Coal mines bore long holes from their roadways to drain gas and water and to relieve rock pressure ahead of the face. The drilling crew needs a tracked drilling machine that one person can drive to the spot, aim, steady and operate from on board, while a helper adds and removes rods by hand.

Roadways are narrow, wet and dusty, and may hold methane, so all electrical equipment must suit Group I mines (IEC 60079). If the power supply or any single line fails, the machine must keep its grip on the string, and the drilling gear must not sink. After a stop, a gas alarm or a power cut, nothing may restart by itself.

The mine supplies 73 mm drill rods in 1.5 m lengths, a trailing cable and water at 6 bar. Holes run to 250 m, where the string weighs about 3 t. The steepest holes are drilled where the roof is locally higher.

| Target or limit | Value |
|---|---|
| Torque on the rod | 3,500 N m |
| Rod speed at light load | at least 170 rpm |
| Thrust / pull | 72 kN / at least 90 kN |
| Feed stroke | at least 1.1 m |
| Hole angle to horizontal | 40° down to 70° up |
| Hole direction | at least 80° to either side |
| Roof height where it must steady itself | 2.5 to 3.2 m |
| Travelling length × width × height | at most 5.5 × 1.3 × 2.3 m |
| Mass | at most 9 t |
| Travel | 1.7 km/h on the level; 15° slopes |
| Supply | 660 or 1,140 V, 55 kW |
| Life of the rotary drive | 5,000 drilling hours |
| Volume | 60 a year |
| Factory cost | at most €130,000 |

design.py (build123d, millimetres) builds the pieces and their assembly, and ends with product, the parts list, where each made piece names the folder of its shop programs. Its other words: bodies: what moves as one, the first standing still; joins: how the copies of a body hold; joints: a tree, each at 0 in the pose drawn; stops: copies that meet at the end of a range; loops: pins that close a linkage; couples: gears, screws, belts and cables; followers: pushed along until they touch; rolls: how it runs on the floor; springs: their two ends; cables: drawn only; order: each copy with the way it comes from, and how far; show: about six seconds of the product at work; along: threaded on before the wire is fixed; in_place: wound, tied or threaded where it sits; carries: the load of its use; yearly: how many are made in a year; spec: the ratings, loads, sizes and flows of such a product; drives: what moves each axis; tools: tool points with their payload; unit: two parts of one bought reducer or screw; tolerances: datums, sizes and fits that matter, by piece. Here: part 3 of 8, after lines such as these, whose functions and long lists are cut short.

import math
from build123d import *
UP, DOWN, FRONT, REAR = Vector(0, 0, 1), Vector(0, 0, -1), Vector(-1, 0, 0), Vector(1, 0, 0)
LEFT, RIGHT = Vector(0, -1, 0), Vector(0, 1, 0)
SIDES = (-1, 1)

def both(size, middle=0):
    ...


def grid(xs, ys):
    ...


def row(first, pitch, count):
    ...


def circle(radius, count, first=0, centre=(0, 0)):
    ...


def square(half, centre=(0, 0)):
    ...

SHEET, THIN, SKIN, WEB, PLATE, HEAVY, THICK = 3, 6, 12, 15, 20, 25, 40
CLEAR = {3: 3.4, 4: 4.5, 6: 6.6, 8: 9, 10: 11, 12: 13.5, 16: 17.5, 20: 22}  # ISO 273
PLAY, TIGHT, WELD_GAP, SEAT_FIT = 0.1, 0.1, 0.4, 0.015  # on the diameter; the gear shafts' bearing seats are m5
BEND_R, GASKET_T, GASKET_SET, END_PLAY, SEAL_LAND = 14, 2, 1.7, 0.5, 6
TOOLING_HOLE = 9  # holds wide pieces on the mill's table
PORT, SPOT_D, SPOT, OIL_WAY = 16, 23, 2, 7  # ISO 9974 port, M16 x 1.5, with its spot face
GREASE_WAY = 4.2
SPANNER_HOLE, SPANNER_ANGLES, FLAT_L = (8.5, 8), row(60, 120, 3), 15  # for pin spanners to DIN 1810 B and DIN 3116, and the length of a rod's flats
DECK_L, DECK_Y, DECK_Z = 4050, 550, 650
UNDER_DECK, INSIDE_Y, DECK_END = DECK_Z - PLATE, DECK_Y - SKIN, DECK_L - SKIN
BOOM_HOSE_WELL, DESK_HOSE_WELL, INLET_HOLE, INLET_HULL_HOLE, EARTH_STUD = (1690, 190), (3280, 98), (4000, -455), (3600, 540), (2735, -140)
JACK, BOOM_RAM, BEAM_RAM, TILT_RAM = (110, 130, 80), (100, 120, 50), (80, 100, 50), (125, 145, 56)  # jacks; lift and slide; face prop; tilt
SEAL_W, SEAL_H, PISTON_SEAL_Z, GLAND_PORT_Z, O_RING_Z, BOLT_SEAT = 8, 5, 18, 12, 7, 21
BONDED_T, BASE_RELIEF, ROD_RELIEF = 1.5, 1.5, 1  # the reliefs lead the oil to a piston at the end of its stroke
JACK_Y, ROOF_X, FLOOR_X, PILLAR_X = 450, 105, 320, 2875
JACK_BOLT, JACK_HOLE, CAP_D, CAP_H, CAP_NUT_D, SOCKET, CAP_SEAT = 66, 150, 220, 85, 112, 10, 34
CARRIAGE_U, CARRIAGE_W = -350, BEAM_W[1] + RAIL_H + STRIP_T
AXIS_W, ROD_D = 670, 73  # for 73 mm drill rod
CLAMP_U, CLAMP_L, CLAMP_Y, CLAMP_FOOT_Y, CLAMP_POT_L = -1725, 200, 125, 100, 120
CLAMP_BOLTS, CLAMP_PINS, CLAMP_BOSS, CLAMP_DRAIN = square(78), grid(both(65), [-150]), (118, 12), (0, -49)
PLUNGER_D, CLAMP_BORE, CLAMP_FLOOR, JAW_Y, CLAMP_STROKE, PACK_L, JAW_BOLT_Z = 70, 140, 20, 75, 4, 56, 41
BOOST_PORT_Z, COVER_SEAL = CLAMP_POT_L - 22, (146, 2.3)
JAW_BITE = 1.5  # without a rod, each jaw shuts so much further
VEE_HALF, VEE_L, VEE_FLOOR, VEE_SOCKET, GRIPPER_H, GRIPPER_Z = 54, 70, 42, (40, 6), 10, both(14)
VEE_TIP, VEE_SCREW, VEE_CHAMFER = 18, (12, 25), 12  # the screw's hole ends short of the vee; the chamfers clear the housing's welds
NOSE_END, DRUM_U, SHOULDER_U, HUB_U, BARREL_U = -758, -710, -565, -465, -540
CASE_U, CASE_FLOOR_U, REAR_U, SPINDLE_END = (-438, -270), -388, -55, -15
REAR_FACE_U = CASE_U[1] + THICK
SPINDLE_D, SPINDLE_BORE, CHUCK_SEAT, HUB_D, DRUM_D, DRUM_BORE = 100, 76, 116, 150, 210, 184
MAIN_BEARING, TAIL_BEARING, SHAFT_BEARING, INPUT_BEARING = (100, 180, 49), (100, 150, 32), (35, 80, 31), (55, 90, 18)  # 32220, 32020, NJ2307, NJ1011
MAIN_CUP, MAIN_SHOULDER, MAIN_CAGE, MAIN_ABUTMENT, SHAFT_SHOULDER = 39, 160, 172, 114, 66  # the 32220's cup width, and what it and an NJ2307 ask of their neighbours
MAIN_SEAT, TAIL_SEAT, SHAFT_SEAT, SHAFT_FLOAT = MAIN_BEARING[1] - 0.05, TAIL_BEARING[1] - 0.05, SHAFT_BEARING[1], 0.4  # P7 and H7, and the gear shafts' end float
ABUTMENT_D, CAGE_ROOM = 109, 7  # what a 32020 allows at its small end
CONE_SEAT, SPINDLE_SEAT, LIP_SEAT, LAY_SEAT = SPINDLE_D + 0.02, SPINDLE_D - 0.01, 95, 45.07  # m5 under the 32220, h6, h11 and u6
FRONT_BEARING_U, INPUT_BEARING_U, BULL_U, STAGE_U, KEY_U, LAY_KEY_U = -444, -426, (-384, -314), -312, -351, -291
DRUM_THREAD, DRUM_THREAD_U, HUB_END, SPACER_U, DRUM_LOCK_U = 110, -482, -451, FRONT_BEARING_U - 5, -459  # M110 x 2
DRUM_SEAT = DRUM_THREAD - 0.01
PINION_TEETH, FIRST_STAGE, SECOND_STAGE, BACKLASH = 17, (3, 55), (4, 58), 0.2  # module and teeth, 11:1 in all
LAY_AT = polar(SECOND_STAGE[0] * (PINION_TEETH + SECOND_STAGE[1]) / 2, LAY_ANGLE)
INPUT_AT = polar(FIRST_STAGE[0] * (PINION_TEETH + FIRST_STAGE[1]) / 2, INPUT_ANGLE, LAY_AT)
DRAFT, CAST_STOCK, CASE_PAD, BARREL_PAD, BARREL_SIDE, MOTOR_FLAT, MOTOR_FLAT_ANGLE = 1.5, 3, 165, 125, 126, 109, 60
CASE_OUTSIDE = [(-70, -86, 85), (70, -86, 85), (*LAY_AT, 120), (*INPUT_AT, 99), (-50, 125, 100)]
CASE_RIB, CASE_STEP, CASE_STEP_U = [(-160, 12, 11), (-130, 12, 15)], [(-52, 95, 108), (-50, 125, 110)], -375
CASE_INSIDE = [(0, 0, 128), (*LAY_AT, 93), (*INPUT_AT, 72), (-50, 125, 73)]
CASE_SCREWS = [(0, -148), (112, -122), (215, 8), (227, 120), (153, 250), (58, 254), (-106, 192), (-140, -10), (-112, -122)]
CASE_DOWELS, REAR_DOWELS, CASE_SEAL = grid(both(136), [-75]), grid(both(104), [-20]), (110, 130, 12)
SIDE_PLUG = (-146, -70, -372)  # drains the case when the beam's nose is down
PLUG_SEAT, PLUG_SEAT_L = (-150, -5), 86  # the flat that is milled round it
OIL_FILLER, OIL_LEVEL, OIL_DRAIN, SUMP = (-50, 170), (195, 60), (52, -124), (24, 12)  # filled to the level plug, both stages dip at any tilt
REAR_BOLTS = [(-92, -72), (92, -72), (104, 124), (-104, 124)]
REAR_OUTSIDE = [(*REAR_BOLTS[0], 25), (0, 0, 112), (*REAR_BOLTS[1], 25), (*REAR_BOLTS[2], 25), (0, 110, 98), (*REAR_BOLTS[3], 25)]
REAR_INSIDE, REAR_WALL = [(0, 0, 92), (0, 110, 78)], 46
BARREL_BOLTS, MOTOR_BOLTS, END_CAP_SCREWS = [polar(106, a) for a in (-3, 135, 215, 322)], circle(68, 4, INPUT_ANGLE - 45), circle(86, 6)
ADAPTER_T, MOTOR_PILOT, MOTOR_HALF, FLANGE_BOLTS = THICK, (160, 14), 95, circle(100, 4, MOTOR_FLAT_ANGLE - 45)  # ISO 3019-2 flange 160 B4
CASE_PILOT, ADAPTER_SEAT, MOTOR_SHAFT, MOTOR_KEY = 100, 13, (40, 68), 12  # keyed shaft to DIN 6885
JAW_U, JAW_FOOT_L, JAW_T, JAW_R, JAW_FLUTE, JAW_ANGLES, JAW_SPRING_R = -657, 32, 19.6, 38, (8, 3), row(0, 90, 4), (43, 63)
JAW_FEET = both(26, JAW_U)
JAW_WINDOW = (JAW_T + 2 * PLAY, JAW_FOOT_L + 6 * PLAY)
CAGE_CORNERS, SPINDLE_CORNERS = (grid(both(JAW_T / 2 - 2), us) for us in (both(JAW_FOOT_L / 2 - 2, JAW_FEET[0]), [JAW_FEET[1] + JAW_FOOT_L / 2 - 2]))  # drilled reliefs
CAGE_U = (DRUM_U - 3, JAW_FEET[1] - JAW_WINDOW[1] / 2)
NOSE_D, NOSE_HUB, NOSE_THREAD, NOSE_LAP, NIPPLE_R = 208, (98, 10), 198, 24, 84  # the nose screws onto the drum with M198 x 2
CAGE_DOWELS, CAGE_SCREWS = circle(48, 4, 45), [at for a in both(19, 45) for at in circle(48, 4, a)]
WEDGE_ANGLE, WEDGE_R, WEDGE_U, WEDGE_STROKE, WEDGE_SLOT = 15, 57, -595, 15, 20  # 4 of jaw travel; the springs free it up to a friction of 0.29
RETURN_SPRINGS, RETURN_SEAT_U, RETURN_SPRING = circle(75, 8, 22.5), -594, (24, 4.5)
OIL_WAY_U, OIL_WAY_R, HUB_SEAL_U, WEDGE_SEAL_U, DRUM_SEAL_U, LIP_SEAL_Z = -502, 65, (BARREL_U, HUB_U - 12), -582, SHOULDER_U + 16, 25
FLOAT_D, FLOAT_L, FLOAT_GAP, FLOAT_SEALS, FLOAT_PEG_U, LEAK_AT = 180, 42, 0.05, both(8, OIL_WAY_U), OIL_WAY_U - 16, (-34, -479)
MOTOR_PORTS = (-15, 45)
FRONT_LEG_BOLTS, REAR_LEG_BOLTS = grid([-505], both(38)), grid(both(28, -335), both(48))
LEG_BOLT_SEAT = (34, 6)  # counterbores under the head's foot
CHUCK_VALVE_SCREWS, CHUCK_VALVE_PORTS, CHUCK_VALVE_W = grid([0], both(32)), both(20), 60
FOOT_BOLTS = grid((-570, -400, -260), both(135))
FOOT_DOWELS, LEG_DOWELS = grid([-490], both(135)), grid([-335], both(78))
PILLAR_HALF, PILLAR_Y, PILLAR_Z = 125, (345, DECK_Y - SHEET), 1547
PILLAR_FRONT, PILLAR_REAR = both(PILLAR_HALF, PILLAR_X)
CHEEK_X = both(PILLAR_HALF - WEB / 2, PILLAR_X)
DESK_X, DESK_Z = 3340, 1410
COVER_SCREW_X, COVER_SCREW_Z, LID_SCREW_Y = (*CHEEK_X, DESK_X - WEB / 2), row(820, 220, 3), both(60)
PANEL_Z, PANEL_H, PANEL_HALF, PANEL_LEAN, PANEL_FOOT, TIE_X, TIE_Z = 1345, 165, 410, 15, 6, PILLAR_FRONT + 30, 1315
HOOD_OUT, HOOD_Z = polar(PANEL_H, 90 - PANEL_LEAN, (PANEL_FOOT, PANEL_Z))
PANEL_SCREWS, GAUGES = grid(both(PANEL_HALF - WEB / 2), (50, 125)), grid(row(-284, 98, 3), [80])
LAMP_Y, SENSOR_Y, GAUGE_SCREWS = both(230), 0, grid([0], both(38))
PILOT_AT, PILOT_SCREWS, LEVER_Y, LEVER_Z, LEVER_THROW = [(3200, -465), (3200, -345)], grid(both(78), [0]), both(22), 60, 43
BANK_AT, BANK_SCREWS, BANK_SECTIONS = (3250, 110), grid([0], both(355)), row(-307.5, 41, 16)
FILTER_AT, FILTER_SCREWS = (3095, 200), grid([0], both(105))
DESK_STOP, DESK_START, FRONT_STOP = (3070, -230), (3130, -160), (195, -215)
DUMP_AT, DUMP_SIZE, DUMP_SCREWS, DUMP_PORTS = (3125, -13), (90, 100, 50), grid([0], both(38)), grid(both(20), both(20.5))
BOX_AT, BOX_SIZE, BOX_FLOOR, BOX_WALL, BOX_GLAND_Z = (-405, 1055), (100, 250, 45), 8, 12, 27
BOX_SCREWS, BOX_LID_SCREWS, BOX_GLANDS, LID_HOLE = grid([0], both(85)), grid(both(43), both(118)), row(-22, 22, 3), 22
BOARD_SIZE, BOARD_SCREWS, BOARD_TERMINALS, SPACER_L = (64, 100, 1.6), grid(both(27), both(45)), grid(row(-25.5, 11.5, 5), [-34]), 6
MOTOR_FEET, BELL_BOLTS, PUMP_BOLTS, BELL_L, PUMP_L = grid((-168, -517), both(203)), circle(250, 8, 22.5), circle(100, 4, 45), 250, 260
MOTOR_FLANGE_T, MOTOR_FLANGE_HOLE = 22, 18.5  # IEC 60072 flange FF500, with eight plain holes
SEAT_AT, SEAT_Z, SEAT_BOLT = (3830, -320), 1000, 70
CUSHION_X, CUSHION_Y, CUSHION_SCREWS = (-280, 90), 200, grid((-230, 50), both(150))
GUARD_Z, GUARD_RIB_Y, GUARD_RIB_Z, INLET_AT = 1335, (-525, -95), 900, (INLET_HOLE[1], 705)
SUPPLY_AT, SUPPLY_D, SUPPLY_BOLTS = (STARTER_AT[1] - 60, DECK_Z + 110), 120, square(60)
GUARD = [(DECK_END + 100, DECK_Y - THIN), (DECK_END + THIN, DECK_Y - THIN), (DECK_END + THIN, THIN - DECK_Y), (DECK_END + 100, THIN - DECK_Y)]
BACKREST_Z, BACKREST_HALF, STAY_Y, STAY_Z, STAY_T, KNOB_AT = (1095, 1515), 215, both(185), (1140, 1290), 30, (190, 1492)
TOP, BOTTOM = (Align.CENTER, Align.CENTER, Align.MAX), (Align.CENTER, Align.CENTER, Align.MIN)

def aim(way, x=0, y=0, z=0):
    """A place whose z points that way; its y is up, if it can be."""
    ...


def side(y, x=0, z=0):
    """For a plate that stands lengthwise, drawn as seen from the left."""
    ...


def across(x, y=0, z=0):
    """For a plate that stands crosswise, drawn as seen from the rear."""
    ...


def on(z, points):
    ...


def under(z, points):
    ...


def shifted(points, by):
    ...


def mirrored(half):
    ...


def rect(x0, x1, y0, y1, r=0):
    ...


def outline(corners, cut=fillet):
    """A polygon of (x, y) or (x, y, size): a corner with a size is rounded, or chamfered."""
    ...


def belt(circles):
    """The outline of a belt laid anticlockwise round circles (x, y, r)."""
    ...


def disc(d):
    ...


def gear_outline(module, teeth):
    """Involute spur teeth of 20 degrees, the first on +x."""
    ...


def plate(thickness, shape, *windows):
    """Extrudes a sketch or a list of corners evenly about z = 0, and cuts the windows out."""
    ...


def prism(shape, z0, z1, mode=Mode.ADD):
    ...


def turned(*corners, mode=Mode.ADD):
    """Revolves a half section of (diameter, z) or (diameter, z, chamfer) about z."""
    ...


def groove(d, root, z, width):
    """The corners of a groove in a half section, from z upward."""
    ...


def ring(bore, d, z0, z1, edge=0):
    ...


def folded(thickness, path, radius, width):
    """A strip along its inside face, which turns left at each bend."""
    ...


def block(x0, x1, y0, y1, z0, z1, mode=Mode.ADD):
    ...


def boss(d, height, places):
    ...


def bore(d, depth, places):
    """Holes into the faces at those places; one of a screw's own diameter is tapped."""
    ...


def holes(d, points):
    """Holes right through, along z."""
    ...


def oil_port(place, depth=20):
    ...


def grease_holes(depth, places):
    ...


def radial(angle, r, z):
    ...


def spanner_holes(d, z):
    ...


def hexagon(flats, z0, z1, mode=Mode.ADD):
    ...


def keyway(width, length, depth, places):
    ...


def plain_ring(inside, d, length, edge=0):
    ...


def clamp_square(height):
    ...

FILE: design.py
def make_clamp_cylinder():
    """Oil under the piston opens the jaw. Oil among the springs adds to them, to break the rods' joints."""
    seal, step = PLUNGER_D + 2 * SEAL_H, CLAMP_POT_L - COVER_SEAL[1]
    with BuildPart() as p:
        add(clamp_square(CLAMP_POT_L))
        turned((0, 0), (PLUNGER_D + 4, 0), (PLUNGER_D, 2), (PLUNGER_D, SEAL_LAND), (seal, SEAL_LAND), (seal, SEAL_LAND + SEAL_W), (PLUNGER_D, SEAL_LAND + SEAL_W),
               (PLUNGER_D, CLAMP_FLOOR), (CLAMP_BORE, CLAMP_FLOOR), (CLAMP_BORE, step - 4), (CLAMP_BORE + 2, step), (COVER_SEAL[0], step),
               (COVER_SEAL[0], CLAMP_POT_L), (0, CLAMP_POT_L), mode=Mode.SUBTRACT)
        holes(CLEAR[16], CLAMP_BOLTS)
        for z in (CLAMP_FLOOR + 10, BOOST_PORT_Z):
            oil_port(aim(FRONT, -CLAMP_L / 2, 0, z), 40)
    return p.part


def make_clamp_piston():  # z = 0 at the cylinder's foot
    d, root, top = CLAMP_BORE - PLAY, CLAMP_BORE - 2 * SEAL_H, CLAMP_POT_L - PACK_L
    spigot, end, tip = VEE_SOCKET[0] - PLAY, JAW_Y - CLAMP_Y, JAW_Y - CLAMP_Y - VEE_SOCKET[1] + END_PLAY
    with BuildPart() as p:
        turned((12.5, tip), (spigot, tip, 0.5), (spigot, end), (PLUNGER_D - PLAY, end, 1), (PLUNGER_D - PLAY, CLAMP_FLOOR), (100, CLAMP_FLOOR),
               (100, top - 24), (d, top - 24, 1), (d, top - 16), (root, top - 16), (root, top - 8), (d, top - 8), (d, top, 1),
               (62, top), (62, CLAMP_POT_L - CLAMP_STROKE, 1), (20, CLAMP_POT_L - CLAMP_STROKE), (20, JAW_BOLT_Z - BONDED_T), (12.5, JAW_BOLT_Z - BONDED_T))
    return p.part


def make_disc_spring_pack():
    """Six discs of 125 x 64 x 8 in series, 63.6 free"""
    step = PACK_L / 6
    cone = step - 8
    inner = [c for z in row(0, 2 * step, 3) for c in ((64, z), (64, z + 8), (121, z + step), (64, z + step + cone))]
    outer = [c for z in row(0, 2 * step, 3) for c in ((68, z), (125, z + cone), (125, z + step + 8))]
    with BuildPart() as p:
        turned(*outer, (68, PACK_L), (64, PACK_L), *inner[::-1])
    return p.part


def make_clamp_cover():
    with BuildPart() as p:
        add(clamp_square(PLATE))
        boss(*CLAMP_BOSS, [Pos(0, 0, PLATE)])
        holes(12, [CLAMP_DRAIN])
        holes(CLEAR[16], CLAMP_BOLTS)
    return p.part


def vee_outline(half):
    """The right-angled notch of a jaw, carried on to that half width."""
    apex = (ROD_D / 2 + GRIPPER_H) * math.sqrt(2) - JAW_BITE
    return outline([(apex - half, -half), (VEE_FLOOR, VEE_FLOOR - apex, 11), (VEE_FLOOR, apex - VEE_FLOOR, 11), (apex - half, half)])


def make_clamp_jaw():
    with BuildPart() as p:
        prism(outline([(VEE_TIP, -VEE_HALF), *[(JAW_Y, w, VEE_CHAMFER) for w in both(VEE_HALF)], (VEE_TIP, VEE_HALF)], chamfer), *both(VEE_L / 2))
        prism(vee_outline(VEE_HALF), *both(VEE_L), Mode.SUBTRACT)
        bore(*VEE_SOCKET, [across(JAW_Y)])
        bore(*VEE_SCREW, [across(JAW_Y)])
        bore(8, 15, GRIPPERS)
    return p.part


def make_jaw_gripper():  # its teeth run both along the rod and round it
    with BuildPart() as p:
        turned((0, -10), (8, -10), (8, 0), (20, 0), (20, GRIPPER_H), (0, GRIPPER_H))
        for place, x in grid((side(0), across(0)), row(-6, 4, 4)):
            extrude(place * outline([(x - 1.7, GRIPPER_H), (x, GRIPPER_H - 1.7), (x + 1.7, GRIPPER_H)]), 11, both=True, mode=Mode.SUBTRACT)
    return p.part


# ======================================================================== Rotary head
# These pieces are drawn about their shafts, with z along the beam. The case's joints, and the screws and plugs
# whose holes reach the oil, are set in anaerobic sealant.

def drafted(circles, z0, z1, edge):
    """A cast form that narrows from z0 to z1, where its edge is rounded."""
    shrink = abs(z1 - z0) * math.tan(math.radians(DRAFT))
    with BuildPart() as p:
        loft([Pos(0, 0, z) * belt([(x, y, r - less) for x, y, r in circles]).face() for z, less in ((z0, 0), (z1, shrink))], ruled=True)
        fillet(p.edges().group_by(Axis.Z)[-1 if z1 > z0 else 0], edge)
    return p.part


def gear_case_casting():
    """Its outside and its core."""
    front, rim = CASE_U[0], CASE_U[1] + CAST_STOCK
    with BuildPart() as p:
        add(drafted(CASE_OUTSIDE, rim, front - CAST_STOCK, 12))
        add(drafted(CASE_STEP, rim, CASE_STEP_U, 5))
        add(drafted(CASE_RIB, rim, front + 12, 4))
    return p.part, drafted(CASE_INSIDE, CASE_U[1] + 5, CASE_FLOOR_U, 6)


def make_gear_case():
    front, rim = CASE_U
    outside, core = gear_case_casting()
    with BuildPart() as p:
        add(outside)
        add(core, mode=Mode.SUBTRACT)
        block(-300, 300, -CASE_PAD, 320, front, rim, Mode.INTERSECT)
        bore(MAIN_SEAT, FRONT_BEARING_U + MAIN_BEARING[2] - front, under(front, [(0, 0)]))
        bore(MAIN_SHOULDER, 60, under(front, [(0, 0)]))
        bore(SHAFT_SEAT, 60, under(front, [LAY_AT]))
        for d, depth in ((CASE_PILOT, INPUT_BEARING_U - front), (INPUT_BEARING[1], INPUT_BEARING_U + INPUT_BEARING[2] - front), (80, 60)):
            bore(d, depth, under(front, [INPUT_AT]))
        bore(16, 36, under(front, BARREL_BOLTS))
        holes(TOOLING_HOLE, BARREL_BOLTS)
        bore(12, 28, under(front, shifted(MOTOR_BOLTS, INPUT_AT)))
        bore(10, 30, on(rim, CASE_SCREWS))
        bore(10, 18, on(rim, CASE_DOWELS))
        bore(*SUMP, on(rim, [OIL_DRAIN]))
        bore(20, 34, [aim(LEFT, y, -CASE_PAD, u) for u, y in REAR_LEG_BOLTS])
        bore(16, 24, [aim(LEFT, y, -CASE_PAD, u) for u, y in LEG_DOWELS])
        bore(12, 18, under(front, [OIL_FILLER]))
        bore(OIL_WAY, 60, under(front, [OIL_FILLER]))
        prism(belt([(SIDE_PLUG[0] - 10, w, 10) for w in PLUG_SEAT]), front, front + PLUG_SEAT_L, Mode.SUBTRACT)
        for d, depth in ((12, 22), (OIL_WAY, 56)):
            bore(d, depth, [aim(FRONT, *SIDE_PLUG)])
    return p.part


def bearing_plate_blank():
    with BuildPart() as p:
        prism(belt(CASE_OUTSIDE), 0, THICK)
        block(-200, 200, -200, -CASE_PAD, 0, THICK, Mode.SUBTRACT)
    return p.part


def make_bearing_plate():
    with BuildPart() as p:
        add(bearing_plate_blank())
        holes(CASE_SEAL[0] + 6, [(0, 0)])
        bore(*CASE_SEAL[1:], [aim(DOWN)])
        bore(SHAFT_SEAT, SHAFT_BEARING[2] + SHAFT_FLOAT, under(0, [LAY_AT, INPUT_AT]))
        bore(SHAFT_SHOULDER, SHAFT_BEARING[2] + 2, under(0, [LAY_AT, INPUT_AT]))
        holes(CLEAR[10], CASE_SCREWS)
        holes(10, CASE_DOWELS + REAR_DOWELS)
        holes(16, REAR_BOLTS)
        holes(12, [OIL_LEVEL, OIL_DRAIN])
    return p.part


def rear_housing_casting():
    """Its outside and its core."""
    return drafted(REAR_OUTSIDE, REAR_FACE_U - CAST_STOCK, REAR_U + CAST_STOCK, 8), drafted(REAR_INSIDE, REAR_FACE_U - 5, REAR_U - REAR_WALL, 10)


def make_rear_housing():
    outside, core = rear_housing_casting()
    with BuildPart() as p:
        add(outside)
        add(core, mode=Mode.SUBTRACT)
        block(-200, 200, -200, 320, REAR_FACE_U, REAR_U, Mode.INTERSECT)
        bore(TAIL_SEAT, TAIL_BEARING[2], [Pos(0, 0, REAR_U)])
        bore(138, 60, [Pos(0, 0, REAR_U)])
        holes(CLEAR[16], REAR_BOLTS)
        bore(8, 22, on(REAR_U, END_CAP_SCREWS))
        bore(10, 18, under(REAR_FACE_U, REAR_DOWELS))
    return p.part

def make_end_cap():
    with BuildPart() as p:
        turned((138, 0), (195, 0), (195, SKIN, 1), (152, SKIN), (152, 38, 2), (120, 38, 0.5), (120, 25), (104, 25), (104, 21), (138, 21))
        holes(CLEAR[8], END_CAP_SCREWS)
        grease_holes(32, [END_CAP_NIPPLE])  # the rear bearing runs in grease
    return p.part


def make_oil_distributor():
    """It holds the floating sleeve between two lip seals, which bear only the pressure of the leak-off line."""
    front, rear, spigot = BARREL_U, CASE_U[0], FRONT_BEARING_U + MAIN_BEARING[2] - MAIN_CUP - END_PLAY
    with BuildPart() as p:
        turned((FLOAT_D + 2, front), (270, front, 8), (270, rear, 1), (MAIN_BEARING[1] - PLAY, rear), (MAIN_BEARING[1] - PLAY, spigot, 0.5),
               (MAIN_CAGE, spigot), (MAIN_CAGE, SPACER_U), (HUB_D + 6, SPACER_U), (HUB_D + 6, HUB_U), (FLOAT_D, HUB_U), (FLOAT_D, front + 3))
        block(*both(BARREL_SIDE), -BARREL_PAD, 200, front, rear + 5, Mode.INTERSECT)
        prism(Rot(0, 0, MOTOR_FLAT_ANGLE) * outline(rect(MOTOR_FLAT, 200, *both(100))), front, rear, Mode.SUBTRACT)
        holes(CLEAR[16], BARREL_BOLTS)
        bore(26, 17, under(front, BARREL_BOLTS))
        bore(8, 20, [aim(FRONT, -BARREL_SIDE, y, OIL_WAY_U) for _, y in CHUCK_VALVE_SCREWS])
        bore(8, 60, [aim(FRONT, -BARREL_SIDE, 0, OIL_WAY_U)])
        oil_port(across(BARREL_SIDE, *LEAK_AT))
        bore(5, 55, [across(BARREL_SIDE, *LEAK_AT)])
        bore(20, 34, [aim(LEFT, y, -BARREL_PAD, u) for u, y in FRONT_LEG_BOLTS])
        bore(CLEAR[10], 20, [side(-BARREL_PAD, 0, FLOAT_PEG_U)])
        bore(6, 40, [side(-BARREL_PAD, 0, FLOAT_PEG_U)])
    return p.part


def make_floating_sleeve():
    """It feeds the chuck without rubbing: its narrow gap to the hub seals, and a peg keeps it from turning.
    Iron grows as the steel hub does, so the gap holds: 2 L/min leak through it at 40 C, 4 at 60 C."""
    d, (z0, z1) = FLOAT_D - 2 * PLAY, both(FLOAT_L / 2, OIL_WAY_U)
    with BuildPart() as p:
        turned((HUB_D, z0, 1), (d, z0, 1), *[c for u in FLOAT_SEALS for c in groove(d, FLOAT_D - 5, u - 2, 4)], (d, z1, 1), (HUB_D, z1, 1),
               *groove(HUB_D, HUB_D + 9, OIL_WAY_U - 4, 8)[::-1])
        bore(OIL_WAY, 20, [aim(FRONT, -FLOAT_D / 2, 0, OIL_WAY_U)])
        bore(CLEAR[6], 7, [side(-FLOAT_D / 2, 0, FLOAT_PEG_U)])
        holes(GREASE_WAY, [(0, 83.5)])  # joins the two leak-off spaces
    return p.part


def jaw_windows(u, corners):
    for a in JAW_ANGLES:
        extrude(radial(a, 45, u) * outline(rect(*both(JAW_WINDOW[0] / 2), *both(JAW_WINDOW[1] / 2))), 15, both=True, mode=Mode.SUBTRACT)
        bore(8, 30, [radial(a, 60, 0) * Pos(x, z) for x, z in corners])


def make_spindle(seat=SPINDLE_SEAT):
    """Its nose has open slots for the jaws' rear feet. The drum screws onto it, so the chuck's force never reaches the bearings."""
    nose = CAGE_U[1]
    with BuildPart() as p:
        turned((SPINDLE_BORE, nose, 1), (CHUCK_SEAT - PLAY, nose, 0.5), (CHUCK_SEAT - PLAY, SHOULDER_U - 4), (CHUCK_SEAT - 2, SHOULDER_U),
               (DRUM_SEAT, SHOULDER_U), *groove(DRUM_SEAT, DRUM_THREAD - 5, DRUM_SEAL_U - 2, 4), *groove(DRUM_SEAT, DRUM_THREAD - 4, DRUM_THREAD_U - 5, 5),
               (DRUM_SEAT, SPACER_U, 1.5), (seat, SPACER_U), *groove(seat, 96, REAR_U - 4, 5),
               (seat, REAR_U + 20, 1.5), (LIP_SEAT, REAR_U + 20), (LIP_SEAT, SPINDLE_END, 1), (SPINDLE_BORE, SPINDLE_END, 2))  # M100 x 2 for a KMK20 nut
        ring(SPINDLE_BORE, CONE_SEAT, SPACER_U, FRONT_BEARING_U + MAIN_BEARING[2])
        jaw_windows(JAW_FEET[1], SPINDLE_CORNERS)
        bore(12, 30, under(nose, CAGE_SCREWS))
        bore(10, 18, under(nose, CAGE_DOWELS))
        keyway(20, 70, 6, [radial(a, SPINDLE_D / 2, KEY_U) for a in (0, 180)])
    return p.part


def make_jaw_cage():
    """With the nose off and its eight screws out, it draws forward off its dowels and brings jaws and springs with it. No seal is disturbed."""
    front, rear = CAGE_U
    with BuildPart() as p:
        turned((SPINDLE_BORE, front, 0.5), (CHUCK_SEAT - PLAY, front, 0.5), (CHUCK_SEAT - PLAY, rear, 1), (SPINDLE_BORE, rear, 1))
        jaw_windows(JAW_FEET[0], CAGE_CORNERS)
        bore(11, 60 - JAW_SPRING_R[0], [radial(a, 60, JAW_U) for a in JAW_ANGLES])
        holes(13, CAGE_SCREWS)
        holes(10, CAGE_DOWELS)  # reamed from the front, on into the spindle
    return p.part


def make_chuck_drum():
    lap = DRUM_U + NOSE_LAP
    with BuildPart() as p:
        turned((DRUM_BORE, DRUM_U, 1), (NOSE_THREAD, DRUM_U, 1.5), (NOSE_THREAD, lap - 4), (NOSE_THREAD - 3, lap - 4), (NOSE_THREAD - 3, lap), (DRUM_D, lap, 1),
               (DRUM_D, BARREL_U - 4, 3), (HUB_D - FLOAT_GAP, BARREL_U - 4), (HUB_D - FLOAT_GAP, HUB_END - 3), (HUB_D - 2, HUB_END),
               (DRUM_THREAD, HUB_END), *groove(DRUM_THREAD, DRUM_THREAD + 1, DRUM_THREAD_U - 5, 6)[::-1],
               (DRUM_THREAD, SHOULDER_U + 3), (DRUM_THREAD + 1.5, SHOULDER_U), (DRUM_BORE, SHOULDER_U))
        holes(OIL_WAY, [(OIL_WAY_R, 0)])  # oil way to the wedge, plugged behind
        bore(10, 30, [Pos(OIL_WAY_R, 0, HUB_END)])
        bore(6, 25, [radial(180, HUB_D / 2, DRUM_LOCK_U)])
        spanner_holes(DRUM_D, SHOULDER_U + 10)
        bore(5, 10, [radial(0, HUB_D / 2, OIL_WAY_U)])
    return p.part


def wedge_radius(u):
    return WEDGE_R + (WEDGE_U - u) * math.tan(math.radians(WEDGE_ANGLE))


def make_wedge_ring():  # the chuck's piston
    d, front, z0, z1 = DRUM_BORE - PLAY, DRUM_U + WEDGE_STROKE, WEDGE_SEAL_U, WEDGE_SEAL_U + SEAL_W
    outer, inner = DRUM_BORE - 2 * SEAL_H, CHUCK_SEAT + 2 * SEAL_H
    with BuildPart() as p:
        turned((CHUCK_SEAT, front, 1), (d, front, 1), (d, z0), (outer, z0), (outer, z1), (d, z1),
               (d, SHOULDER_U, 2), (CHUCK_SEAT, SHOULDER_U, 6), (CHUCK_SEAT, z1), (inner, z1), (inner, z0), (CHUCK_SEAT, z0))
        for a in JAW_ANGLES:
            ramp = outline([(50, front), (wedge_radius(front), front), (WEDGE_R, WEDGE_U), (50, WEDGE_U)])
            extrude(Rot(0, 0, a) * side(0) * ramp, WEDGE_SLOT / 2, both=True, mode=Mode.SUBTRACT)
        bore(RETURN_SPRING[0] + 1, RETURN_SEAT_U - front, under(front, RETURN_SPRINGS))
    return p.part


def chuck_jaw_blank(thickness, stock):
    """Two toothed feet with the spring between them, under a back that lies on the wedge's ramp."""
    corners = []
    for u0, u1 in (both(JAW_FOOT_L / 2, foot) for foot in JAW_FEET):
        teeth = [c for u in row(u0, 8, 4) for c in ((u, JAW_R + 2.5), (u + 3.5, JAW_R), (u + 4.5, JAW_R))]
        corners += [(u0, JAW_SPRING_R[1], 1), *teeth, (u1, JAW_R + 2.5), (u1, JAW_SPRING_R[1], 1)]
    back = [(c[0], wedge_radius(c[0]) + stock) for c in (corners[-1], corners[0])]
    with BuildPart() as p:
        plate(thickness, corners[1:-1] + back)
    return p.part


def make_chuck_jaw():  # the teeth hold the thrust, the flute's edges the torque
    with BuildPart() as p:
        add(chuck_jaw_blank(JAW_T, -PLAY / 2))
        block(DRUM_U, WEDGE_U, 0, JAW_R + JAW_FLUTE[1], *both(JAW_FLUTE[0] / 2), Mode.SUBTRACT)
    return p.part


def make_jaw_spring():
    return plain_ring(7.6, 10, JAW_SPRING_R[1] - JAW_SPRING_R[0])


def make_chuck_spring():
    outer, wire = RETURN_SPRING
    return plain_ring(outer - 2 * wire, outer, RETURN_SEAT_U - DRUM_U)


def ramp_nipples():
    """They stand on the nose's cone, and each greases one ramp."""
    a, b = Vector(NOSE_HUB[0] / 2, 0, NOSE_END + NOSE_HUB[1]), Vector(NOSE_D / 2, 0, DRUM_U - 2)
    return [Rot(0, 0, angle) * Location(Plane(a + (b - a) * (NIPPLE_R - a.X) / (b.X - a.X), x_dir=RIGHT, z_dir=RIGHT.cross(b - a))) for angle in JAW_ANGLES]


def chuck_nose_blank():
    (hub, long), rim, roof = NOSE_HUB, DRUM_U + NOSE_LAP - END_PLAY, CAGE_U[0] - 14
    with BuildPart() as p:
        turned((SPINDLE_BORE + 2, NOSE_END, 3), (hub, NOSE_END, 2), (hub, NOSE_END + long), (NOSE_D, DRUM_U - 2), (NOSE_D, rim, 0.5),
               (NOSE_THREAD, rim), (NOSE_THREAD, DRUM_U + 5), (NOSE_THREAD + 1, DRUM_U + 5), (NOSE_THREAD + 1, DRUM_U),
               (CHUCK_SEAT + 2, DRUM_U, 1), (CHUCK_SEAT + 2, roof), (SPINDLE_BORE + 2, roof))
    return p.part


def make_chuck_nose():
    """It seats the wedge's springs, leads the rod in and keeps grit from the jaws."""
    with BuildPart() as p:
        add(chuck_nose_blank())
        bore(5.2, 5, [radial(a, NOSE_HUB[0] / 2, NOSE_END + 6) for a in SPANNER_ANGLES])
        bore(6, 25, ramp_nipples())
    return p.part


def make_front_spacer():
    return plain_ring(SPINDLE_D + PLAY, 120, FRONT_BEARING_U - SPACER_U, 0.5)


def make_rear_spacer():  # its length sets the play of the taper bearings
    """The case's rear seal runs on it, and keeps the oil with the gears when the beam points up."""
    length = REAR_U - TAIL_BEARING[2] - BULL_U[1]
    with BuildPart() as p:
        turned((SPINDLE_D + PLAY, 0, 0.5), (CASE_SEAL[0], 0, 0.5), (CASE_SEAL[0], length - CAGE_ROOM - 2), (ABUTMENT_D, length - CAGE_ROOM),
               (ABUTMENT_D, length, 0.5), (SPINDLE_D + PLAY, length, 0.5))
    return p.part


def make_gear_spacer():
    return plain_ring(SPINDLE_D + PLAY, MAIN_ABUTMENT, CAGE_ROOM, 0.5)


def gear_blank(module, teeth):
    return disc(module * (teeth + 2))


def make_spindle_gear(rim=gear_outline):
    with BuildPart() as p:
        prism(rim(*SECOND_STAGE), *BULL_U)
        prism(disc(124), FRONT_BEARING_U + MAIN_BEARING[2] + CAGE_ROOM, BULL_U[0])
        holes(SPINDLE_D, [(0, 0)])
        block(*both(SPINDLE_D / 2 + 6.4), *both(10 + PLAY / 2), CASE_U[0], CASE_U[1], Mode.SUBTRACT)  # two keyways for DIN 6885 keys
    return p.part


def make_lay_gear(rim=gear_outline):
    with BuildPart() as p:
        prism(rim(*FIRST_STAGE), STAGE_U, CASE_U[1] - 3)
        holes(45, [(0, 0)])
        block(0, 26.3, *both(7 + PLAY / 2), *CASE_U, Mode.SUBTRACT)  # keyway to DIN 6885
    return p.part


def make_layshaft(rim=gear_outline):
    d, width = SHAFT_BEARING[0] + SEAT_FIT, SHAFT_BEARING[2]
    with BuildPart() as p:
        turned((0, CASE_FLOOR_U - width), (d, CASE_FLOOR_U - width, 1), (d, CASE_FLOOR_U), (45, CASE_FLOOR_U), (45, STAGE_U - 1),
               (LAY_SEAT, STAGE_U - 1), (LAY_SEAT, CASE_U[1], 0.5), (d, CASE_U[1]), (d, CASE_U[1] + width, 1), (0, CASE_U[1] + width))
        prism(rim(SECOND_STAGE[0], PINION_TEETH), BULL_U[0] - 1, STAGE_U)
        keyway(14, 32, 5.5, [radial(0, 22.5, LAY_KEY_U)])
    return p.part


def make_input_shaft(rim=gear_outline):
    d, seat, width = SHAFT_BEARING[0] + SEAT_FIT, INPUT_BEARING[0] + SEAT_FIT, SHAFT_BEARING[2]
    collar, hole, floor = INPUT_BEARING_U + INPUT_BEARING[2], MOTOR_SHAFT[0], INPUT_BEARING_U + MOTOR_SHAFT[1] + 6
    with BuildPart() as p:
        turned((0, floor), (hole, floor), (hole, INPUT_BEARING_U, 1), (seat, INPUT_BEARING_U, 1), (seat, collar),
               (64, collar), (64, floor + 14, 3), (42, floor + 14), (42, CASE_U[1]), (d, CASE_U[1]), (d, CASE_U[1] + width, 1), (0, CASE_U[1] + width))
        prism(rim(FIRST_STAGE[0], PINION_TEETH), STAGE_U, CASE_U[1] - 2)
        if rim is gear_outline:
            block(0, hole / 2 + 3.3, *both(MOTOR_KEY / 2 + PLAY / 2), INPUT_BEARING_U, floor - 8, Mode.SUBTRACT)  # keyway to DIN 6885
    return p.part


def make_bearing_plug():
    depth = CASE_FLOOR_U - SHAFT_BEARING[2] - CASE_U[0]
    with BuildPart() as p:
        turned((0, 0), (SHAFT_SEAT + TIGHT, 0, 0.5), (SHAFT_SEAT + TIGHT, depth, 1), (SHAFT_SHOULDER, depth), (SHAFT_SHOULDER, depth - 8), (0, depth - 8))
    return p.part


def make_inner_ring(size):
    inside, d, width = size
    return plain_ring(inside, (inside + d) / 2 - 0.04, width, 1)


def make_outer_ring(size):
    inside, d, width = size
    return plain_ring((inside + d) / 2, d, width, 1)


def raceway(size, gap):
    """Where the rings of an NJ bearing part; the rollers stay in the outer one."""
    middle, width = (3 * size[0] + size[1]) / 4 - gap, size[2]
    return [(middle + 6, 0), (middle + 6, 4 - gap), (middle, 4 - gap), (middle, width)]


def make_ribbed_ring(size, d, gap=0):
    with BuildPart() as p:
        turned((d, 0, 1), *raceway(size, gap), (d, size[2], 1))
    return p.part


def make_lock_nut():
    with BuildPart() as p:
        turned((SPINDLE_D, 0), (120, 0), (130, 3), (130, 20), (SPINDLE_D, 20))
        with PolarLocations(65, 4):
            Box(8, 10, 50, mode=Mode.SUBTRACT)
    return p.part


def make_lip_seal(shaft, seat, width):
    return plain_ring(shaft, seat + 0.3, width, 1)  # with the oversize of DIN 3760


def make_side_plug():
    """Its taper thread seals by itself, so it needs no seat on the casting."""
    with BuildPart() as p:
        turned((0, -10), (12, -10, 1), (12, 2), (0, 2))
        hexagon(10, 2, 8)
    return p.part


def make_oil_plug(height):
    with BuildPart() as p:
        turned((0, -12), (12, -12), (12, 0), (17, 0), (17, height, 1), (0, height))
        hexagon(6, height - 5, height, Mode.SUBTRACT)
    return p.part


def make_key(width, height, length):
    with BuildPart() as p:
        prism(belt([(0, y, width / 2) for y in both((length - width) / 2)]), 0, height)
    return p.part


def make_dowel(d, length):  # m6 in a reamed hole, drawn at its nominal size
    with BuildPart() as p:
        turned((0, 0), (d, 0, 0.6), (d, length, 0.6), (0, length))
    return p.part


def motor_flange(z0, z1):
    with BuildPart() as p:
        prism(Rot(0, 0, MOTOR_FLAT_ANGLE) * outline(rect(*both(MOTOR_HALF), *both(MOTOR_HALF), 30)), z0, z1)
    return p.part


def make_motor_adapter():  # z = 0 is the motor's flange
    with BuildPart() as p:
        add(motor_flange(0, ADAPTER_T))
        holes(CASE_PILOT, [(0, 0)])
        bore(*MOTOR_PILOT, [aim(DOWN)])
        holes(CLEAR[12], MOTOR_BOLTS)
        bore(CLEAR[20], ADAPTER_T - ADAPTER_SEAT, under(0, MOTOR_BOLTS))
        holes(16, FLANGE_BOLTS)
    return p.part


def make_pilot_ring():  # centres the adapter on the case, and keeps the input bearing in
    return plain_ring(80, CASE_PILOT - PLAY / 2, INPUT_BEARING_U - CASE_U[0] + ADAPTER_T - MOTOR_PILOT[1] + 1, 1)


def make_head_motor():
    """Variable piston motor with its port block, regulator and flushing valve; z = 0 is its flange."""
    pilot, high = MOTOR_PILOT[0] - PLAY / 2, MOTOR_PILOT[1] - 1
    with BuildPart() as p:
        add(motor_flange(-PLATE, 0))
        turned((0, -135), (136, -135, 8), (144, -80), (144, -40), (120, -PLATE), (120, 0), (pilot, 0), (pilot, high, 1), (0, high))
        prism([(-223, -94, 15), (-178, -94), (-143, -68), (50, -68, 20), (50, 78, 25), (-60, 78), (-80, 99), (-168, 99, 20), (-223, 14, 30)], -165, -68)
        prism(rect(-158, -103, 39, 129, 10), -215, -155)
        prism(rect(-226, -148, -68, 16, 10), -215, -160)
        boss(26, 20, [aim(RIGHT, -130, 129, -182), aim(DOWN, -130, 99, -215)])
        boss(34, 30, [across(50, y, -130) for y in MOTOR_PORTS])
        boss(24, 22, [aim(FRONT, -226, -2, -185), aim(FRONT, -226, -48, -195), aim(FRONT, -158, 109, -192), *under(-215, [(-188, -6), (-188, -46)])])
        bore(45, high, [Pos(0, 0, high)])
        bore(60, 80, [Pos()])
        boss(16, 5, [aim(FRONT, -223, -55, -100)])
        bore(CLEAR[16], PLATE, on(0, FLANGE_BOLTS))
        bore(26, 200, on(-PLATE, FLANGE_BOLTS))
    return p.part


def make_head_motor_shaft():
    (d, long), mouth = MOTOR_SHAFT, ADAPTER_T + INPUT_BEARING_U - CASE_U[0]
    with BuildPart() as p:
        turned((0, -79.8), (60 - PLAY, -79.8), (60 - PLAY, -0.2), (45 - PLAY, -0.2), (45 - PLAY, 40), (d - PLAY / 2, 40), (d - PLAY / 2, mouth + long, 1), (0, mouth + long))
        block(0, d / 2 + 3, *both(MOTOR_KEY / 2), mouth, mouth + long - 5)
    return p.part


def make_chuck_valve():
    """It feeds the oil distributor through its foot, with no pipe between.
    Its check valve shuts the accumulator in with the chuck, which so grips for 2 s after its feed is lost."""
    with BuildPart() as p:
        boss(100, 120, [across(45, 0, CHUCK_VALVE_W)])
        fillet(p.edges().filter_by(GeomType.CIRCLE), 32)
        boss(30, 140, [across(35, 0, CHUCK_VALVE_W)])
        block(*both(35), *both(42), 0, SKIN)
        block(*both(35), *both(22), SKIN, CHUCK_VALVE_W + 22)
        boss(16, 20, [aim(RIGHT, u, 22, CHUCK_VALVE_W) for u in CHUCK_VALVE_PORTS])
        bore(8, 40, [aim(DOWN)])
        holes(CLEAR[8], CHUCK_VALVE_SCREWS)
    return p.part


def make_head_foot():
    """With its legs welded on, it stays on the head, which lifts off the carriage's dowels when the six bolts are out."""
    with BuildPart() as p:
        plate(HEAVY, rect(-600, -235, *both(160), 20))
        holes(CLEAR[20], FRONT_LEG_BOLTS + REAR_LEG_BOLTS + FOOT_BOLTS)
        bore(*LEG_BOLT_SEAT, under(-HEAVY / 2, FRONT_LEG_BOLTS + REAR_LEG_BOLTS))
        holes(16, FOOT_DOWELS)
    return p.part


def head_leg(bolts, length, pad):
    with BuildPart() as p:
        block(*both(length / 2, sum(u for u, _ in bolts) / len(bolts)), *both(110), CARRIAGE_W + 2 * HEAVY, AXIS_W - pad)
        holes(CLEAR[20], bolts)
    return p.part


def make_front_leg():
    return head_leg(FRONT_LEG_BOLTS, 60, BARREL_PAD)


def make_rear_leg():
    with BuildPart() as p:
        add(head_leg(REAR_LEG_BOLTS, 110, CASE_PAD))
        bore(16, 24, on(AXIS_W - CASE_PAD, LEG_DOWELS))
    return p.part


# ======================================================================== Console and seat

def make_pillar_cheek():
    """Drawn about the jack's axis, with +x outward."""
    with BuildPart() as p:
        plate(WEB, rect(PILLAR_Y[0] - JACK_Y, PILLAR_Y[1] - JACK_Y, DECK_Z, PILLAR_Z))
        bore(6, 18, [across(PILLAR_Y[1] - JACK_Y, z) for z in COVER_SCREW_Z])
        bore(6, 18, [aim(RIGHT, y, PILLAR_Z) for y in LID_SCREW_Y])
        holes(6, shifted(BOX_SCREWS, (-BOX_AT[0] - JACK_Y, BOX_AT[1])))
    return p.part


def make_pillar_wall():
    with BuildPart() as p:
        plate(WEB, rect(*both(PILLAR_HALF), DECK_Z, PILLAR_Z), rect(-55, 95, 860, 1370, 30))
    return p.part


def make_pillar_shelf():
    with BuildPart() as p:
        plate(HEAVY, rect(*both(PILLAR_HALF - WEB), PILLAR_Y[0] - JACK_Y, PILLAR_Y[1] - JACK_Y))
        holes(JACK[1] + 6, [(0, 0)])
        holes(16, square(JACK_BOLT))
    return p.part


def make_pillar_lid():
    with BuildPart() as p:
        plate(SHEET, rect(*both(PILLAR_HALF), PILLAR_Y[0] - WEB - JACK_Y, PILLAR_Y[1] - JACK_Y, 2))
        holes(JACK_HOLE, [(0, 0)])
        holes(CLEAR[6], shifted(grid(CHEEK_X, LID_SCREW_Y), (-PILLAR_X, 0)))
    return p.part


def make_console_cover():
    top = PILLAR_Z + SHEET
    with BuildPart() as p:
        plate(SHEET, [(PILLAR_FRONT - 3, DECK_Z + 1), (DESK_X + 3, DECK_Z + 1), (DESK_X + 3, DESK_Z, 5), (PILLAR_REAR + 15, DESK_Z, 10),
                      (PILLAR_REAR, top, 5), (PILLAR_FRONT - 3, top, 5)])
        holes(CLEAR[6], grid(COVER_SCREW_X, COVER_SCREW_Z))
    return p.part


def make_desk_frame():
    with BuildPart() as p:
        plate(WEB, rect(*both(PILLAR_Y[1]), DECK_Z, DESK_Z - SKIN), rect(-20, 470, 720, 1340, 40), rect(-300, -100, 690, 1150, 40))
        bore(6, 18, [aim(REAR * s, s * PILLAR_Y[1], z) for s in SIDES for z in COVER_SCREW_Z])
    return p.part


def make_desk():
    with BuildPart() as p:
        plate(SKIN, rect(PILLAR_REAR, DESK_X, *both(PILLAR_Y[1])), rect(*both(30, BANK_AT[0]), *both(320, BANK_AT[1]), 15))
        holes(70, [*PILOT_AT, FILTER_AT])
        holes(20, [DESK_STOP, DESK_START])
        holes(CLEAR[8], shifted(DUMP_SCREWS, DUMP_AT))
        holes(8, [at for pilot in PILOT_AT for at in shifted(PILOT_SCREWS, pilot)] + shifted(BANK_SCREWS, BANK_AT) + shifted(FILTER_SCREWS, FILTER_AT))
    return p.part


def make_tie_bar():
    with BuildPart() as p:
        Box(30, 2 * (PILLAR_Y[0] - WEB), 30)
        holes(12, grid([0], (*LAMP_Y, SENSOR_Y)))
    return p.part


def make_gauge_panel():
    """It leans forward under its hood, so that the dials look up at the operator."""
    with BuildPart() as p:
        plate(THIN, rect(*both(PANEL_HALF + 4), 0, PANEL_H - END_PLAY, 3))
        holes(22, GAUGES)
        holes(CLEAR[8], PANEL_SCREWS)
        holes(4, [at for gauge in GAUGES for at in shifted(GAUGE_SCREWS, gauge)])
    return p.part


def make_panel_cheek():
    edge = Pos(-PANEL_FOOT, PANEL_Z) * Rot(0, 0, PANEL_LEAN)
    with BuildPart() as p:
        plate(WEB, [(0, PANEL_Z), (0, HOOD_Z), (-HOOD_OUT, HOOD_Z), (-PANEL_FOOT, PANEL_Z)])
        bore(8, 60, [edge * aim(FRONT, 0, z) for y, z in PANEL_SCREWS if y > 0])
    return p.part


def make_panel_hood():
    half = [(PANEL_HALF, HOOD_OUT + 10, 5), (PANEL_HALF, 0), (PILLAR_Y[0] - WEB, 0), (PILLAR_Y[0] - WEB, -40)]
    with BuildPart() as p:
        plate(PLATE, mirrored(half))
    return p.part


def make_pressure_gauge():
    with BuildPart() as p:
        turned((0, -20), (13, -20), (13, 0), (86, 0), (86, 3), (66, 3), (66, 30, 2), (58, 30), (58, 27), (0, 27))
        hexagon(17, -21, -8)
        holes(CLEAR[4], GAUGE_SCREWS)
    return p.part


def make_pilot_valve():
    with BuildPart() as p:
        prism(rect(-92, 92, -50, 50, 12), 0, 8)
        extrude(side(0) * outline([(-64, 8), (64, 8), (56, 82, 25), (-56, 82, 25)]), 46, both=True)
        boss(64, 70, [aim(DOWN)])
        for y in LEVER_Y:
            block(-28, 28, *both(8.1, y), LEVER_Z - 18, 90, Mode.SUBTRACT)
        boss(10 - PLAY, 80, [side(40, 0, LEVER_Z)])
        holes(CLEAR[8], PILOT_SCREWS)
    return p.part


def make_pilot_lever():
    with BuildPart() as p:
        turned((0, 10), (10, 10), (10, 125), (20, 128), (26, 182, 5), (0, 182))
        boss(28, 16, [side(8)])
        bore(10, 16, [side(-8)])
    return p.part


def make_valve_bank():  # fifteen working sections and the inlet
    with BuildPart() as p:
        block(-45, 45, -370, 370, 0, 8)
        block(-50, 50, -335, 335, 8, 62)
        boss(28, 14, on(62, grid([15], BANK_SECTIONS)))
        boss(8, 45, on(76, grid([15], BANK_SECTIONS)))
        boss(22, 26, on(115, grid([15], BANK_SECTIONS)))
        boss(16, 30, under(0, grid(both(14), BANK_SECTIONS)))
        holes(CLEAR[8], BANK_SCREWS)
    return p.part


def make_clamp_dump_valve():
    """The chuck's line runs through it and holds its spool over. Under 12 MPa there, its spring opens the clamp's line to the tank."""
    length, width, height = DUMP_SIZE
    with BuildPart() as p:
        prism(rect(*both(length / 2), *both(width / 2), 4), -height, 0)
        boss(16, 20, [*under(-height, DUMP_PORTS), aim(RIGHT, 0, width / 2, -height / 2)])
        bore(8, 20, on(0, DUMP_SCREWS))
    return p.part


def make_return_filter():
    with BuildPart() as p:
        prism(rect(-60, 60, -122, 122, 20), 0, 8)
        turned((0, -40), (40, -40), (40, 8), (160, 8), (160, 310), (184, 310), (184, 330), (40, 365), (40, 385, 4), (0, 385))
        boss(120, 150, [aim(FRONT, 0, 0, 235)])
        boss(48, 195, [aim(FRONT, 0, 0, 245)])
        bore(CLEAR[8], 8, on(8, FILTER_SCREWS))
    return p.part


def make_stop_button():
    with BuildPart() as p:
        turned((0, -30), (20, -30), (20, 0), (44, 0), (44, 10), (22, 10), (22, 20), (40, 20), (40, 32, 5), (0, 32))
    return p.part


def make_start_button():  # its collar guards it against a knock
    with BuildPart() as p:
        turned((0, -30), (20, -30), (20, 0), (36, 0), (36, 16, 2), (26, 16), (26, 12), (0, 12))
    return p.part


def make_lamp():
    with BuildPart() as p:
        turned((0, 20), (12, 20), (12, 0), (28, 0), (28, -20), (0, -20))
        boss(76, 80, [aim(FRONT, 45, 0, -52)])
        boss(86, 14, [aim(FRONT, -35, 0, -52)])
        boss(22, 20, [across(45, 0, -52)])  # cable gland
    return p.part


def make_methane_switch():
    with BuildPart() as p:
        boss(12, 20, [Pos()])
        prism(rect(-22, 22, -45, 45, 8), -65, 0)
        boss(28, 20, [aim(DOWN, z=-65)])
    return p.part


def make_relay_box():
    width, height, depth = BOX_SIZE
    with BuildPart() as p:
        block(*both(width / 2), *both(height / 2), 0, depth)
        prism(rect(*both(width / 2 - BOX_WALL), *both(height / 2 - BOX_WALL), 12), BOX_FLOOR, depth, Mode.SUBTRACT)
        holes(CLEAR[6], BOX_SCREWS)
        holes(3, BOARD_SCREWS)
        bore(4, 14, on(depth, BOX_LID_SCREWS))
        bore(12, BOX_WALL + 2, [aim(LEFT, x, -height / 2, BOX_GLAND_Z) for x in BOX_GLANDS])
    return p.part


def box_face(thickness, *windows):
    with BuildPart() as p:
        plate(thickness, rect(*both(BOX_SIZE[0] / 2), *both(BOX_SIZE[1] / 2), 3), *windows)
        holes(CLEAR[4], BOX_LID_SCREWS)
    return p.part


def make_relay_box_lid():
    with BuildPart() as p:
        add(box_face(SHEET))
        holes(LID_HOLE, BOX_SCREWS)
    return p.part


def make_lid_bung():  # over each screw that holds the box
    with BuildPart() as p:
        turned((0, 1), (16, 1), (16, -6), (LID_HOLE + 1, -6, 1), (LID_HOLE + 1, 0), (34, 0), (34, 4, 2), (0, 4))
    return p.part


def make_relay_box_gasket():
    return box_face(GASKET_T, rect(*both(BOX_SIZE[0] / 2 - BOX_WALL), *both(BOX_SIZE[1] / 2 - BOX_WALL), 12))


def make_stop_relay_board():
    with BuildPart() as p:
        Box(*BOARD_SIZE, align=BOTTOM)
        holes(3.2, BOARD_SCREWS)
    return p.part


def make_board_spacer():
    return plain_ring(3.2, 6, SPACER_L)


def make_cable_gland(thread, cable):
    with BuildPart() as p:
        turned((0, -8), (thread, -8), (thread, 0), (1.2 * thread, 0), (1.2 * thread, 20, 2), (0, 20))
        hexagon(1.3 * thread, 0, 6)
        holes(cable, [(0, 0)])
    return p.part


def make_supply_socket():
    """Flanged coupler with a long flame path. Each pin stands in its own well of the insulator, and the short pilot pin trips the feeder before they part."""
    pins = circle(30, 4)
    with BuildPart() as p:
        prism(rect(*both(76), *both(76), 14), 0, WEB)
        turned((0, -90), (SUPPLY_D, -90, 2), (SUPPLY_D, 0), (110, 0), (110, 90, 12), (56, 90), (56, 125, 3), (29, 125), (29, 95), (0, 95))
        bore(100, 50, [aim(DOWN, z=-90)])
        bore(24, 36, under(-40, pins))
        boss(10, 32, under(-4, pins))
        bore(12, 36, [aim(DOWN, z=-40)])
        boss(5, 18, [aim(DOWN, z=-4)])
        holes(10, SUPPLY_BOLTS)
    return p.part


def make_rear_guard():
    middle = (DECK_Z + GUARD_Z) / 2
    with BuildPart() as p:
        folded(THIN, GUARD, BEND_R, GUARD_Z - DECK_Z)
        for d, points in ((37, [INLET_AT]), (SUPPLY_D + 1, [SUPPLY_AT]), (CLEAR[10], shifted(SUPPLY_BOLTS, SUPPLY_AT))):
            bore(d, THIN, [aim(FRONT, DECK_END, y, z - middle) for y, z in points])
    return p.part

def make_guard_rib():
    with BuildPart() as p:
        block(-THIN, 0, *GUARD_RIB_Y, *both(PLATE / 2))
    return p.part


def make_water_inlet():
    drop = DECK_END - INLET_HOLE[0]
    with BuildPart() as p:
        turned((16, -40), (36, -40, 1), (36, 0), (48, 0), (48, 8), (38, 8), (38, drop + 17, 4), (0, drop + 17), (0, drop + 9), (16, drop + 9))
        boss(24, 34, [side(0, 0, drop)])
        bore(14, 34, [side(-34, 0, drop)])
    return p.part


def make_back_nut():
    with BuildPart() as p:
        hexagon(46, 0, 12)
        holes(36, [(0, 0)])
    return p.part


def make_earth_lug():  # on a bare spot of the deck
    with BuildPart() as p:
        prism(belt([(0, 0, 8), (22, 0, 5)]), 0, 2.5)
        boss(9, 20, [across(16, 0, 5)])
        holes(8.4, [(0, 0)])
    return p.part


def make_backrest_stay():
    with BuildPart() as p:
        block(*both(STAY_T / 2), STAY_Z[0] - 25, STAY_Z[1] + 25, 0, STAY_T)
        holes(8, grid([0], STAY_Z))
    return p.part


def make_backrest():
    with BuildPart() as p:
        plate(THIN, rect(*both(BACKREST_HALF), *BACKREST_Z, 45))
        holes(13, grid(row(-140, 40, 8), row(BACKREST_Z[0] + 60, 38, 9)))
        holes(CLEAR[8], [*grid(STAY_Y, STAY_Z), KNOB_AT])
    return p.part


def make_grab_knob():
    with BuildPart() as p:
        turned((8, 0), (18, 0), (18, 34), (36, 44, 3), (36, 62, 6), (0, 62), (0, 18), (8, 18))
    return p.part


def make_seat_foot():
    with BuildPart() as p:
        plate(SKIN, rect(*both(95), *both(95), 20))
        holes(CLEAR[12], square(SEAT_BOLT))
        holes(20, [(0, 0)])
    return p.part


def make_seat_post():
    return plain_ring(48, 60, SEAT_Z - THIN - DECK_Z - SKIN)


def make_seat_gusset():
    with BuildPart() as p:
        plate(THIN, [(30, 0), (85, 0), (85, 8), (38, 75), (30, 75)])
    return p.part


def make_seat_pan():
    with BuildPart() as p:
        plate(THIN, rect(*CUSHION_X, *both(CUSHION_Y), 30))
        holes(CLEAR[8], CUSHION_SCREWS)
    return p.part


def make_seat_cushion():
    with BuildPart() as p:
        prism(rect(*CUSHION_X, *both(CUSHION_Y), 30), 0, 34)
        fillet(p.edges().group_by(Axis.Z)[-1], 12)
        bore(8, 18, under(0, CUSHION_SCREWS))
    return p.part


# ======================================================================== Power unit

def make_electric_motor():
    """IEC 250M on feet and flange, with z along its shaft"""
    with BuildPart() as p:
        turned((0, -800), (480, -800, 40), (480, -640), (430, -640), (430, -70), (300, -50), (300, -MOTOR_FLANGE_T), (550, -MOTOR_FLANGE_T), (550, 0),
               (450 - PLAY, 0), (450 - PLAY, 5), (70, 5), (70, -600), (0, -600))
        with Locations((0, 0, -365)), PolarLocations(225, 17, -30, 255):
            Box(36, 8, 530)
        for s in SIDES:
            block(s * 110, s * 245, -250, -220, -560, -125)
            block(s * 110, s * 150, -220, -150, -560, -125)
        block(190, 325, -60, 130, -450, -235)  # terminal box
        bore(24, 30, [aim(LEFT, y, -250, x) for x, y in MOTOR_FEET])
        bore(46, 500, [aim(LEFT, y, -220, x) for x, y in MOTOR_FEET])
        bore(MOTOR_FLANGE_HOLE, MOTOR_FLANGE_T, on(0, BELL_BOLTS))
    return p.part


def keyed_shaft(journal, depth, d, length, key):
    with BuildPart() as p:
        turned((0, 0.2 - depth), (journal - PLAY, 0.2 - depth), (journal - PLAY, 0), (d, 0), (d, length, 1), (0, length))
        block(0, d / 2 + 4, *both(key / 2), 20, length - 5)
    return p.part


def make_electric_motor_shaft():
    return keyed_shaft(70, 600, 65, 140, 18)


def make_pump_shaft():
    return keyed_shaft(45, 200, 40, 80, 12)
